We sell eyewear through travel and beach shops, and we need a plain pair of black rectangular sunglasses for adults. They have full rims, two separate lenses and two folding temples, and are worn for hours and pocketed many times a day.

1. Volume: 200,000 pairs a year.
2. View: at least 45 mm wide and 25 mm high for each eye.
3. Lenses: filter category 3 of ISO 12312-1, ultraviolet blocked up to 400 nm, no noticeable optical power.
4. Wearer: head 145 mm wide just above the ears, ear tops 110 mm behind the front of the glasses. The sides of the nose splay by 20 to 35 degrees from straight back.
5. Grip: each temple presses on that head with 1 to 3 N.
6. Putting on: the temples can be pulled open to 160 mm between them at the ears without taking a set, and the lenses stay in.
7. Lenses do not rattle.
8. Temples open to a firm stop, fold behind the front by hand, and do not flap under their own weight.
9. Folded, the pair goes into our case, which is 160 x 60 x 40 mm inside.
10. Mass: 35 g at most.
11. Look: gloss black, with no metal or fastening visible from straight ahead.
12. Sweat and rain must not rust anything.
13. The maker is an injection moulder of plastics. Its moulds have no collapsing or tipping cores, and can strip a part off an undercut of 0.25 mm at most.

## Design

**What the head asks of the temples**

The grip decides most of the shape, so I start there. The head is 145 mm wide at the ears. If I run the temples straight back from hinges near the ends of the front, their inner faces stand 135 mm apart, and the head spreads each by only 5 mm. I estimate that front and temple together give 8.9 mm per newton at the ear, so straight temples would press with 0.6 N, below the 1 N asked.

So the temples bow inward. They run straight for 21.5 mm from the pivot, then follow an arc of 235 mm radius. At the ear, 94 mm behind the pivot, the inner faces rest 112 mm apart. The head spreads each by 17 mm, and 17 / 8.9 gives 1.9 N.

Pulling the pair open to 160 mm moves each temple 24 mm, or 2.7 N. I size everything for 3.5 N, since people are rough. That is 3.5 x 94 = 330 N mm at each hinge.

**Material and temple section**

Front, temples and lenses are all polycarbonate. I allow 14 MPa for stress that stays on and 28 MPa for stress that comes and goes; it yields at 62 MPa.

A temple is 3.5 mm thick and 15 mm deep at the hinge. Just past the hinge anchor the bending stress at 3.5 N is 3.5 x 85 / (15 x 3.5² / 6), about 10 MPa. The usual wire core would add a piece to load into each mould and is not needed at that stress. The lower edge rises to a neck of about 5.5 mm, which saves weight where the moment is small. The top edge turns down by 40 degrees on a 50 mm radius over the ear.

**A hinge with a very short arm**

The open stop is the temple's own end, which meets a flat land behind the end piece. The land is turned by 15 degrees, as the front curves there. The pivot stands 3.5 mm off the land, and the temple touches it 4.2 to 5 mm outboard of the pivot. So spreading pulls on the hinge with 330 / 4.5 = 73 N.

I consider moulding the knuckles in plastic. Two 1 mm knuckles, 3 mm across with a 1.5 mm bore, leave 3 mm² of section, or 24 MPa on average before the hole concentrates it. That is too close to 28 MPa. I buy a stock five-barrel spectacle hinge in stainless steel instead: three ears on the front, two knuckles on the temple.

Riveting the hinge on would show on the face, so both halves are moulded in. The fork's foot is 5 x 9 mm and lies 1.7 mm under the land. Less its 3 x 4 mm neck it has 33 mm² of undercut, which bears 73 / 33 = 2.2 MPa. On the temple side the pull runs nearly along the bar. The end faces of plate, neck and foot give about 7.8 mm², or 9 MPa.

The M1.4 x 5 screw is bought with the hinge. It threads into the lowest ear, which is 1.32 mm high: 4.4 turns at 0.3 mm pitch. Its nylon jacket is 1.52 mm across in a 1.5 mm bore, so it takes up the play and brakes the temple. The temple's inner face stands 2.4 mm from the pivot, which leaves 1.4 mm beside the 2 mm head for a screwdriver.

**Lenses in a groove that must leave its mould**

Glue would mean curing time and smears on 400,000 lenses a year, so the lenses snap into a V groove. A groove 0.55 mm deep on both lips would hold well but cannot be stripped at 0.25 mm. A groove 0.25 mm deep all round strips, but holds poorly.

I make one lip low and one full, and swap them round the opening. At the lens's ends the front lip is 0.55 mm and the rear one 0.25 mm; along the upper and lower rims it is the other way about. The lens is then held both ways by a full lip somewhere. In the corners, where the lips change over, both are low. The steel that forms the groove leaves over the low lip each time.

The lens is 1.8 mm thick, between concentric spheres, so its tint is even. Its power is -(n - 1)t / (nR²), about -0.01 dioptre. Its V edge is 110 degrees in a groove of 120, so the ridge's tip bears in the bottom. To stop rattle the ridge is 0.08 mm oversize midway along the upper and lower rims, which can spring. The oversize fades to nothing at the stiff ends. The moulded edge beside the ridge is 0.05 mm free.

**The front and the nose**

The front is 4 mm thick and curved on a 265 mm radius. Its mould opens along the line of sight. That asks for 1 degree of draft on the outline, 2 to 3 degrees in the openings, and pads that taper along the pull. The walls stay near 4 mm, since thick black gloss shows sink marks.

The pads are part of the front and stand 5 mm behind the rims. A flat pad face suits one nose only. Mine is crowned on a 10 mm radius about a splay of 25 degrees, so its slope runs from about 10 to 40 degrees and meets any flank between 20 and 35. Each pad's lower end runs out into the rim on a hollow 6 mm arc, because the lower rim is stretched there whenever the temples are spread.

**Making and assembly**

At 200,000 pairs moulds pay for every plastic piece, and the lens bevel is moulded too, which saves grinding it. Front and temples are tumbled to round their edges and bring up the gloss. Lenses get a clear hard coat of 15 µm. The temple's gate is on its thick end. The inner 2.6 mm of that end is squared off, which leaves a wedge of up to 0.7 mm over the land for the gate's scar. A flat at the lens's nose end does the same job in the groove.

The order is:

1. Take the hinges apart, load the halves into the moulds and shoot front and temples.
2. Trim the gates, tumble the black pieces and coat the lenses.
3. Snap in both lenses.
4. Slide each temple's knuckles into its fork.
5. Drive the two screws from above.

**Check against the brief**

- Volume: not shown yet. All plastic pieces are moulded, and hinges and screws are stock, but cavities and cycle times, with four hinge halves to load per pair, have to be worked out.
- View: met, about 51 x 30 mm.
- Filter and ultraviolet: to be tested on tinted samples. Power: met, -0.01 dioptre by the sum above against the standard's 0.12 either way.
- Fit to ears and nose: met on paper; the bend lies around the ear point and the pad's slope covers the flanks.
- Grip: 1.9 N by estimate, to be tested.
- Opening to 160 mm: missed by my own limits. Temples and anchors have margin against the pull. The stress left by polycarbonate shrinking round the steel comes on top, and I still have to add it. The weak spot is the lower foot of each nose pad. I estimate 14 MPa there while worn, which is all that polycarbonate bears for good. The sharp foot of the pad's flank peaks higher, near 23 MPa while worn, 32 MPa at 160 mm and 42 MPa at 3.5 N: under yield, but over my 14 and 28. That is too much for a front worn for hours. Before release I have to work out how far to round the flank's foot and widen the rim there, until the peaks are down to 14 and 28; the model has neither yet. The pads stay in one piece with the front, and both the opening and long wear must then be tested.
- Lenses staying in, no rattle: to be tested. The corners hold by 0.25 mm only, as the groove is moulded, so I must first calculate how far the rims open there at 160 mm.
- Firm stop and folding: met. Either temple folds 84.5 degrees if it goes first; the second stops on it at 78.
- No flapping: to be tested. I estimate 20 N mm of friction against 2.7 N mm from the temple's weight, but nylon creeps, and many folds a day wear it. If the brake fades in a folding test, the screw needs another jacket.
- Case: met, about 145 x 51 x 32 mm folded.
- Mass: met, about 29 g, of which hinges and screws are 3.4 g.
- Look: met; hinges and screws lie behind the end pieces.
- Rust: open. All the metal is stainless, but only the hinges are 316. The screws are 304, which salty sweat can pit in a tight bore; they must change to 316 or pass a sweat test.
- Mould limit: met with nothing to spare, 0.25 mm at the low lip, so the tolerance there may only run downward.

The hinge's sizes are the usual ones for its kind. They must be matched to the supplier's sheet before steel is cut.

design.py (build123d, millimetres) builds the pieces and their assembly, and ends with product, the parts list, where each made piece names the folder of its shop programs.

FILE: design.py
from functools import cache
from math import cos, radians, sin, sqrt, tan

from build123d import *


DRAFT = 1
TILT = 5  # the front leans forward so far against the temples

# Front: x across, y back from the middle of its face, z up
BASE_R = 265  # face, back and lenses are concentric spheres, the optician's base 2
FRONT_T, FRONT_DEPTH = 4, 15
FRONT_EDGE, RIM_EDGE = 0.8, 0.4
# Corners (x, z, radius) of the right half, from the dip of the brow round to the nose arch
OUTLINE = [(0, 9, 8.5), (12.6, 17.9, 20), (42, 20.7, 175), (72.3, 15.8, 8), (72.6, 2, 50),
           (69.4, -12.6, 14), (44, -21.3, 70), (15, -17, 21), (5.3, 2.2, 2.5)]
OPENING = [(8.4, 12.8, 8.5), (36, 16.5, 130), (61.7, 13.2, 8), (61.4, -11, 12), (39.7, -16, 60),
           (18.8, -13.5, 17), (11.7, -1.2, 25)]
RIM_DRAFT = 3  # the openings widen from the groove toward face and back
# The V groove for the lens is moulded in, and follows the front's curve halfway through it
GROOVE_AT, GROOVE_DEEP, GROOVE_ANGLE = FRONT_T / 2, 0.55, 120
# So that it strips off the mould, one lip is low: the rear one at the lens's ends, the front one along the rims
LOW_LIP = 0.25
PAD_AT, PAD_LEAN = (8.7, -4), 27  # on the rim's edge beside the nose
PAD_R, PAD_HIGH, PAD_ROOT = 8, 5, 3.8
PAD_SPLAY, PAD_CROWN, PAD_EDGE = 25, 10, 0.5  # the crowned face suits noses with flanks of 20 to 35 degrees
PAD_BLEND, PAD_TURN = 6, 47  # so many degrees below its crest, the pad runs out into the rim on a hollow arc
LAND_W, LAND_HIGH, MITRE = 8.5, 0.4, 15  # hinge seat and open stop

# Lenses: no optical power, smoke tint of filter category 3, UV400, hard coated
LENS_T, BEVEL_ANGLE = 1.8, 110  # the optician's V bevel
# The ridge is oversize midway along the upper and lower rims, which spring, and runs out to size toward the stiff corners and ends
LENS_GRIP, LENS_PLAY = 0.08, 0.05  # the edge beside the ridge is free
LENS_FLAT = 0.55  # off the ridge at the nose end, so that the gate's scar clears the groove

# Temples: from the pivot, y along them
TEMPLE_H, NECK_H, TIP_H = 15, 5.2, 5.8
TEMPLE_T, TIP_T = 3.5, 2.8
TEMPLE_EDGE, TIP_R = 0.8, 1.5
TEMPLE_IN = 2.4  # pivot to inner face, room for the screwdriver
BOW_FROM, BOW_R, BOW_ANGLE = 21.5, 235, 29
WAIST_FROM, WAIST_TO, WAIST_R = 48, 69, 40
EAR_AT, EAR_ANGLE, EAR_R, EAR_DROP = 96.5, 40, 50, 43
GATE_FLAT = 2.6  # keeps the gate's scar clear of the land
OVERRUN = 6  # of the sketches past the mitred end

# Stock five-barrel spectacle hinges, 5 mm, for moulding in: three ears on the front, two knuckles on the temple
PIVOT_X, PIVOT_Z, FORK_REACH = 64.9, 4, 3.5  # the pivot stands so far off the land
BARREL_D, BARREL_H, BORE, SLOT_REACH = 3, 5, 1.5, 2.2
EAR_H, KNUCKLE_H, SLOT_PLAY = 0.8, 1, 0.02  # the lowest ear, which is tapped, takes the rest of the barrel
LUG_ANGLE = 30
# Each half has a plate that lies flush in the plastic, and under it a neck and a wide, rounded foot
PLATE_H, PLATE_T, NECK_W, FOOT_T, ANCHOR_R = 6, 0.3, 3, 0.6, 0.25
FORK_PLATE_W, FORK_FOOT_W, FORK_FOOT_H, FORK_FOOT_AT = 5.5, 5, 9, 1.7
KNUCKLE_PLATE_L, KNUCKLE_FOOT_SHIFT, KNUCKLE_FOOT_AT = 9.5, 1, 1.1
FOLD, SECOND_FOLD = 84.5, 78  # onto the front, and onto the other temple

# The hinge's own spectacle screw, M1.4 x 5: its nylon jacket is tight in the bores, takes up their play and brakes the temple
SCREW_D, SCREW_PITCH, JACKET_D, JACKET_L = 1.4, 0.3, 1.52, 3.5
HEAD_D, HEAD_H, SLOT_W, SLOT_DEEP = 2, 0.8, 0.35, 0.4

KNUCKLE_PITCH = KNUCKLE_H + EAR_H + 2 * SLOT_PLAY
FORK_TOP = KNUCKLE_PITCH + EAR_H / 2
TAPPED_FROM = EAR_H / 2 - KNUCKLE_PITCH


def behind(x, z, depth):
    """The point that lies so deep behind the front's face."""
    return Vector(x, BASE_R - sqrt((BASE_R - depth) ** 2 - x * x - z * z), z)


def deeper(depth):
    """All that lies deeper than this behind the front's face."""
    return Solid.make_sphere(BASE_R - depth).moved(Pos(0, BASE_R, 0))


def pair(shape):
    """A feature of the right side, and its mirror image."""
    return [shape, shape.mirror(Plane.YZ)]


def rounded(corners):
    """A face on the XY plane through corners (x, y, radius)."""
    with BuildSketch(mode=Mode.PRIVATE) as sketch:
        with BuildLine():
            FilletPolyline([c[:2] for c in corners], radius=[c[2] for c in corners], close=True)
        make_face()
    return sketch.face()


def land(origin=Vector()):
    """The plane behind the right end piece on which the open temple's end bears, seen from origin."""
    middle = behind(PIVOT_X + TEMPLE_IN + TEMPLE_T - LAND_W / 2, PIVOT_Z, FRONT_T + LAND_HIGH)
    return Plane(middle - origin, x_dir=(1, 0, 0), z_dir=(0, 1, 0)).rotated((0, 0, MITRE))


PIVOT = land().offset(FORK_REACH).intersect(Axis((PIVOT_X, 0, PIVOT_Z), (0, 1, 0)))
PIVOTS = [Pos(side * PIVOT.X, PIVOT.Y, PIVOT.Z) for side in (1, -1)]
FORKS = [pivot * Rot(0, 0, side * MITRE) for pivot, side in zip(PIVOTS, (1, -1))]


def lips(outward):
    """Heights of the groove's front and rear lip where the opening's edge faces that way; both are low in the corners."""
    endwise = sin(radians(90) * (outward.X ** 2 - outward.Y ** 2))
    return [LOW_LIP + (GROOVE_DEEP - LOW_LIP) * max(way * endwise, 0) ** 2 for way in (1, -1)]


def vee_plug(angle, grip, wall, draft):
    """A plug through the right opening with a V ridge; it stands past the groove's root by grip at mid-length, and past the lips by wall."""
    line, count = rounded(OPENING).outer_wire(), 72
    span = line.bounding_box()
    slope, flare = tan(radians(angle / 2)), GROOVE_AT * tan(radians(draft))
    sections = []
    for k in range(count):
        point, outward = line @ (k / count), Vector(0, 0, 1).cross(line % (k / count))
        fore, aft = lips(outward)
        ridge = grip * sin(radians(180) * (point.X - span.min.X) / span.size.X) ** 2
        rows = [(-1, wall + flare), (GROOVE_AT - (fore + ridge - wall) * slope, wall), (GROOVE_AT, fore + ridge),
                (GROOVE_AT + (aft + ridge - wall) * slope, fore - aft + wall), (FRONT_T + 1, fore - aft + wall + flare)]
        points = [behind(point.X + outward.X * out, point.Y + outward.Y * out, depth) for depth, out in rows]
        sections.append([Vector(points[0].X, -FRONT_T, points[0].Z), *points, Vector(points[-1].X, FRONT_DEPTH, points[-1].Z)])
    rings = [Edge.make_spline(list(ring), periodic=True, parameters=list(range(count + 1))) for ring in zip(*sections)]
    return Solid.make_loft([Wire([ring.trim(k / 4, (k + 1) / 4) for k in range(4)]) for ring in rings], ruled=True)


def nose_pad():
    """A segment of a disc behind the right inner rim; its face runs on from the rim's edge and splays with the nose."""
    plane = Plane(Pos(behind(*PAD_AT, FRONT_T + PAD_HIGH - PAD_R)) * Rot(0, -PAD_LEAN, 0) * Rot(-PAD_TURN, 0, 0))
    rise = PAD_HIGH + FRONT_EDGE
    root, crest = (0, PAD_R - rise), (rise * tan(radians(PAD_SPLAY)), PAD_R)
    with BuildPart(mode=Mode.PRIVATE) as pad:
        with BuildSketch(plane) as section:
            with BuildLine():
                RadiusArc(root, crest, PAD_CROWN)
                Polyline(crest, (PAD_ROOT - rise * tan(radians(DRAFT)), PAD_R), (PAD_ROOT, PAD_R - rise), root)
            make_face()
            fillet(section.vertices().group_by(Axis.Y)[-1], PAD_EDGE)
        revolve(axis=Axis(plane.origin, plane.x_dir), revolution_arc=180)
        revolve(section.sketch, Axis(plane.from_local_coords((0, PAD_R + PAD_BLEND)), plane.x_dir), PAD_TURN)
        add(deeper(FRONT_T - FRONT_EDGE + 0.1), mode=Mode.INTERSECT)
    return pad.solid()


@cache
def front_body():
    """The front, before the room of its forks is taken out."""
    with BuildPart() as front:
        with BuildSketch(Plane.XZ.offset(-FRONT_DEPTH)):
            add(rounded(OUTLINE + [(-x, z, r) for x, z, r in OUTLINE[:0:-1]]))
        extrude(amount=FRONT_DEPTH + 1, taper=DRAFT)
        add(deeper(0), mode=Mode.INTERSECT)
        add(deeper(FRONT_T), mode=Mode.SUBTRACT)
        fillet(front.faces().filter_by(GeomType.SPHERE).edges(), FRONT_EDGE)
        # Lens openings with their grooves
        add(pair(vee_plug(GROOVE_ANGLE, 0, 0, RIM_DRAFT)), mode=Mode.SUBTRACT)
        fillet([e for f in front.faces().filter_by(GeomType.SPHERE) for w in f.inner_wires() for e in w.edges()], RIM_EDGE)
        # Nose pads and hinge lands
        add(pair(nose_pad()))
        with BuildSketch(land()):
            RectangleRounded(LAND_W, TEMPLE_H, TEMPLE_EDGE)
        add(pair(extrude(amount=FRONT_T / 2, dir=(0, -1, 0), mode=Mode.PRIVATE)))
    return front.part


@cache
def make_front():
    with BuildPart() as front:
        add(front_body())
        add([place * fork_body() for place in FORKS], mode=Mode.SUBTRACT)
    return front.part


@cache
def make_right_lens():
    with BuildPart() as lens:
        add(vee_plug(BEVEL_ANGLE, LENS_GRIP, -LENS_PLAY, -RIM_DRAFT))
        add(deeper(GROOVE_AT - LENS_T / 2), mode=Mode.INTERSECT)
        add(deeper(GROOVE_AT + LENS_T / 2), mode=Mode.SUBTRACT)
        split(bisect_by=Plane.YZ.offset(lens.part.bounding_box().min.X + LENS_FLAT))
    return lens.part


def make_left_lens():
    return mirror(make_right_lens(), Plane.YZ)


def bow(depth):
    """The right temple's line from above, so deep under its inner face: straight, then an arc."""
    x, turn, radius = TEMPLE_IN + depth, radians(BOW_ANGLE), BOW_R + depth * TIP_T / TEMPLE_T
    end = (TEMPLE_IN - BOW_R + radius * cos(turn), BOW_FROM + radius * sin(turn))
    with BuildLine(mode=Mode.PRIVATE) as line:
        Line((x, -OVERRUN), (x, BOW_FROM))
        TangentArc((x, BOW_FROM), end, tangent=(0, 1))
    return line.wire()


@cache
def temple_body():
    """The right temple, before the room of its knuckle is taken out."""
    top, ear, reach = TEMPLE_H / 2, radians(EAR_ANGLE), BOW_R * (1 - cos(radians(BOW_ANGLE)))
    toe = Vector(EAR_AT + EAR_DROP * cos(ear), top - EAR_DROP * sin(ear))
    heel = toe - Vector(sin(ear), cos(ear)) * TIP_H
    side = [(-2 * OVERRUN, top, TIP_R), (EAR_AT, top, EAR_R), (toe.X, toe.Y, TIP_R), (heel.X, heel.Y, TIP_R),
            (EAR_AT - NECK_H * tan(ear / 2), top - NECK_H, EAR_R - NECK_H), (WAIST_TO, top - NECK_H, WAIST_R),
            (WAIST_FROM, -top, WAIST_R), (-2 * OVERRUN, -top, TIP_R)]
    inner, outer = bow(0), bow(TEMPLE_T)
    with BuildPart() as temple:
        # From the side, with draft toward the outer face
        with BuildSketch(Plane.YZ.rotated((-TILT, 0, 0)).offset(TEMPLE_IN - reach)):
            add(rounded(side))
            offset(amount=reach * tan(radians(DRAFT)))
        extrude(amount=reach + 2 * TEMPLE_T, taper=DRAFT)
        # From above
        with BuildSketch():
            with BuildLine():
                add([inner, outer])
                Line(inner @ 0, outer @ 0)
                Line(inner @ 1, outer @ 1)
            make_face()
        extrude(amount=EAR_DROP, both=True, mode=Mode.INTERSECT)
        flanks = temple.faces().filter_by(lambda f: abs(f.normal_at().X) > 0.5)
        fillet(flanks.edges().filter_by(Axis.Z, reverse=True), TEMPLE_EDGE)
        # The end is mitred to the land, and squared off beside the inner face
        split(bisect_by=land(PIVOT))
        split(bisect_by=Plane(land(PIVOT).intersect(Axis((TEMPLE_IN + GATE_FLAT, 0, 0), (0, 1, 0))), z_dir=(0, 1, 0)))
    return temple.part


@cache
def make_right_temple():
    return temple_body() - knuckle_body()


def make_left_temple():
    return mirror(make_right_temple(), Plane.YZ)


def anchor(face, plate, neck, foot, foot_at, shift=0):
    """What lies in the plastic under face: plate, neck and foot, each (wide, high); the last two are shifted along."""
    with BuildPart(mode=Mode.PRIVATE) as part:
        with BuildSketch(face.offset(-foot_at)), Locations((shift, 0)):
            RectangleRounded(*foot, FOOT_T)
        extrude(amount=-FOOT_T)
        with BuildSketch(face):
            RectangleRounded(*plate, FOOT_T)
        extrude(amount=-PLATE_T)
        fillet(part.faces().filter_by(face).sort_by(Axis(face.origin, face.z_dir))[:-1].edges(), ANCHOR_R)
        with BuildSketch(face), Locations((shift, 0)):
            RectangleRounded(*neck, FOOT_T)
        extrude(amount=-foot_at)
    return part.solid()


@cache
def fork_body():
    """The front's hinge half without its slots and bore, about the pivot."""
    face = Plane((0, -FORK_REACH, FORK_TOP - BARREL_H / 2), x_dir=(1, 0, 0), z_dir=(0, 1, 0))
    with BuildPart() as fork:
        with BuildSketch(Plane.XY.offset(FORK_TOP)):
            Circle(BARREL_D / 2)
            Rectangle(BARREL_D, FORK_REACH, align=(Align.CENTER, Align.MAX))
        extrude(amount=-BARREL_H)
        add(anchor(face, (FORK_PLATE_W, PLATE_H), (NECK_W, BARREL_H - 1), (FORK_FOOT_W, FORK_FOOT_H), FORK_FOOT_AT))
    return fork.part


@cache
def make_hinge_fork():
    with BuildPart() as fork:
        add(fork_body())
        with Locations((0, 0, KNUCKLE_PITCH / 2), (0, 0, -KNUCKLE_PITCH / 2)):
            Box(2 * BARREL_D, 2 * SLOT_REACH, KNUCKLE_H + 2 * SLOT_PLAY, mode=Mode.SUBTRACT)
        Hole(SCREW_D / 2)  # tapped in the lowest ear
        with Locations((0, 0, FORK_TOP)):
            Hole(BORE / 2, FORK_TOP - TAPPED_FROM)
    return fork.part


@cache
def knuckle_body():
    """The temple's hinge half without its slot and bore, about the pivot; turned over, it serves on the left."""
    r, lug_end = BARREL_D / 2, KNUCKLE_PLATE_L - BARREL_D
    face = Plane((TEMPLE_IN, KNUCKLE_PLATE_L / 2 - r, 0), x_dir=(0, 1, 0), z_dir=(-1, 0, 0))
    with BuildPart() as knuckle:
        with BuildSketch():
            Circle(r)
            Polygon((0, -r), (TEMPLE_IN, -r), (TEMPLE_IN, lug_end), Vector(-r, 0).rotate(Axis.Z, -LUG_ANGLE), align=None)
        extrude(amount=(KNUCKLE_PITCH + KNUCKLE_H) / 2, both=True)
        add(anchor(face, (KNUCKLE_PLATE_L, PLATE_H), (KNUCKLE_PLATE_L - NECK_W, NECK_W), (KNUCKLE_PLATE_L, PLATE_H),
                   KNUCKLE_FOOT_AT, KNUCKLE_FOOT_SHIFT))
    return knuckle.part


@cache
def make_hinge_knuckle():
    with BuildPart() as knuckle:
        add(knuckle_body())
        Box(2 * TEMPLE_IN, 2 * SLOT_REACH, EAR_H + 2 * SLOT_PLAY, mode=Mode.SUBTRACT)
        Hole(BORE / 2)
    return knuckle.part


def make_pivot_screw():
    with BuildPart() as screw:
        Cylinder(HEAD_D / 2, HEAD_H, align=(Align.CENTER, Align.CENTER, Align.MIN))
        fillet(screw.edges().group_by(Axis.Z)[-1], HEAD_H * 0.35)
        with Locations((0, 0, HEAD_H)):
            Box(2 * HEAD_D, SLOT_W, 2 * SLOT_DEEP, mode=Mode.SUBTRACT)
        Cylinder(JACKET_D / 2, JACKET_L, align=(Align.CENTER, Align.CENTER, Align.MAX))
        Cylinder(SCREW_D / 2, BARREL_H, align=(Align.CENTER, Align.CENTER, Align.MAX))
        chamfer(screw.edges().group_by(Axis.Z)[0], SCREW_PITCH * 0.6)
    return screw.part


if __name__ == "__main__":
    lean = Rot(TILT, 0, 0)
    pose = Pos(0, 0, -(lean * make_front()).bounding_box().min.Z) * lean
    right, left = hinges = [pose * pivot for pivot in PIVOTS]
    up, back = lean.z_axis.direction, lean.y_axis.direction
    assembly = Compound(children=[
        pose * make_front(),  # Front-1
        pose * make_right_lens(),  # Right lens-1
        pose * make_left_lens(),  # Left lens-1
        right * make_right_temple(),  # Right temple-1
        left * make_left_temple(),  # Left temple-1
        *[pose * place * make_hinge_fork() for place in FORKS],  # Hinge fork
        right * make_hinge_knuckle(),  # Hinge knuckle-1
        left * Rot(0, 180, 0) * make_hinge_knuckle(),  # Hinge knuckle-2
        *[hinge * Pos(0, 0, FORK_TOP) * make_pivot_screw() for hinge in hinges],  # Pivot screw
    ])

    black, smoke = "#08090d gloss plastic", "#1c2130 tinted clear plastic"
    product = {
        "name": "Rectangular sunglasses",
        "yearly": 200000,
        "pieces": {
            "Front": {"folder": "front", "material": "PC", "finish": black},
            "Right lens": {"folder": "right_lens", "material": "PC", "finish": smoke},
            "Left lens": {"folder": "left_lens", "material": "PC", "finish": smoke},
            "Right temple": {"folder": "right_temple", "material": "PC", "finish": black},
            "Left temple": {"folder": "left_temple", "material": "PC", "finish": black},
            "Hinge fork": {"bought": "five-barrel spectacle hinge 5 mm, front half for moulding in, tapped M1.4, unplated stainless",
                           "material": "stainless steel 316", "finish": "stainless steel", "grams": 0.77,
                           "threads": [{"male": False, "d": SCREW_D, "pitch": SCREW_PITCH,
                                        "from": [0, 0, TAPPED_FROM], "to": [0, 0, FORK_TOP - BARREL_H]}]},
            "Hinge knuckle": {"bought": "five-barrel spectacle hinge 5 mm, temple half for moulding in, unplated stainless",
                              "material": "stainless steel 316", "finish": "stainless steel", "grams": 0.84},
            "Pivot screw": {"bought": "spectacle screw M1.4 x 5, head 2, slotted, stainless, with nylon jacket and locking patch",
                            "material": "stainless steel 304", "finish": "stainless steel", "grams": 0.065,
                            "threads": [{"male": True, "d": SCREW_D, "pitch": SCREW_PITCH, "from": [0, 0, -JACKET_L], "to": [0, 0, -BARREL_H]}]},
        },
        "bodies": {"front": ["Front-1"],
                   "right temple": ["Right temple-1", "Hinge knuckle-1"],
                   "left temple": ["Left temple-1", "Hinge knuckle-2"]},
        "joins": [["Front-1", "Hinge fork-1", "overmould"], ["Front-1", "Hinge fork-2", "overmould"],
                  ["Right temple-1", "Hinge knuckle-1", "overmould"], ["Left temple-1", "Hinge knuckle-2", "overmould"],
                  ["Right lens-1", "Front-1", "snap"], ["Left lens-1", "Front-1", "snap"]],
        # Either temple has this range if folded first; the second stops on the first, at SECOND_FOLD
        "joints": [{"name": "right fold", "type": "hinge", "on": "front", "moves": "right temple", "at": right.position, "axis": up,
                    "range": [0, FOLD], "lifted": True, "holds_by": ["Pivot screw-1", "Hinge knuckle-1"]},
                   {"name": "left fold", "type": "hinge", "on": "front", "moves": "left temple", "at": left.position, "axis": -up,
                    "range": [0, FOLD], "lifted": True, "holds_by": ["Pivot screw-2", "Hinge knuckle-2"]}],
        "stops": [{"joint": f"{side} fold", "at": angle, "between": [f"{side.title()} temple-1", "Front-1"]}
                  for side in ("right", "left") for angle in (0, FOLD)],
        # The front and the temples are moulded round their hinge halves, not pushed onto them
        "order": [{"put": ["Hinge fork-1", "Hinge fork-2"]},
                  {"put": ["Front-1"], "from": -back, "travel": 20},
                  {"put": ["Right lens-1", "Left lens-1"], "from": -back, "travel": 20},
                  {"group": "right temple", "steps": [{"put": ["Hinge knuckle-1"]}, {"put": ["Right temple-1"], "from": [1, 0, 0], "travel": 10}]},
                  {"put": ["@right temple"], "from": back, "travel": 15},
                  {"group": "left temple", "steps": [{"put": ["Hinge knuckle-2"]}, {"put": ["Left temple-1"], "from": [-1, 0, 0], "travel": 10}]},
                  {"put": ["@left temple"], "from": back, "travel": 15},
                  {"put": ["Pivot screw-1", "Pivot screw-2"], "from": up, "travel": 15}],
        "show": [{"move": {"left fold": FOLD}, "seconds": 1.5}, {"move": {"right fold": SECOND_FOLD}, "seconds": 1.5},
                 {"move": {"right fold": 0}, "seconds": 1.5}, {"move": {"left fold": 0}, "seconds": 1.5}],
        "spec": {"size": [145, 145, 39], "grams": 29,
                 "loads": [{"on": "Right temple-1", "newtons": 3.5, "way": [1, 0, 0], "at": [58, 110, 27]},
                           {"on": "Left temple-1", "newtons": 3.5, "way": [-1, 0, 0], "at": [-58, 110, 27]}]},
    }
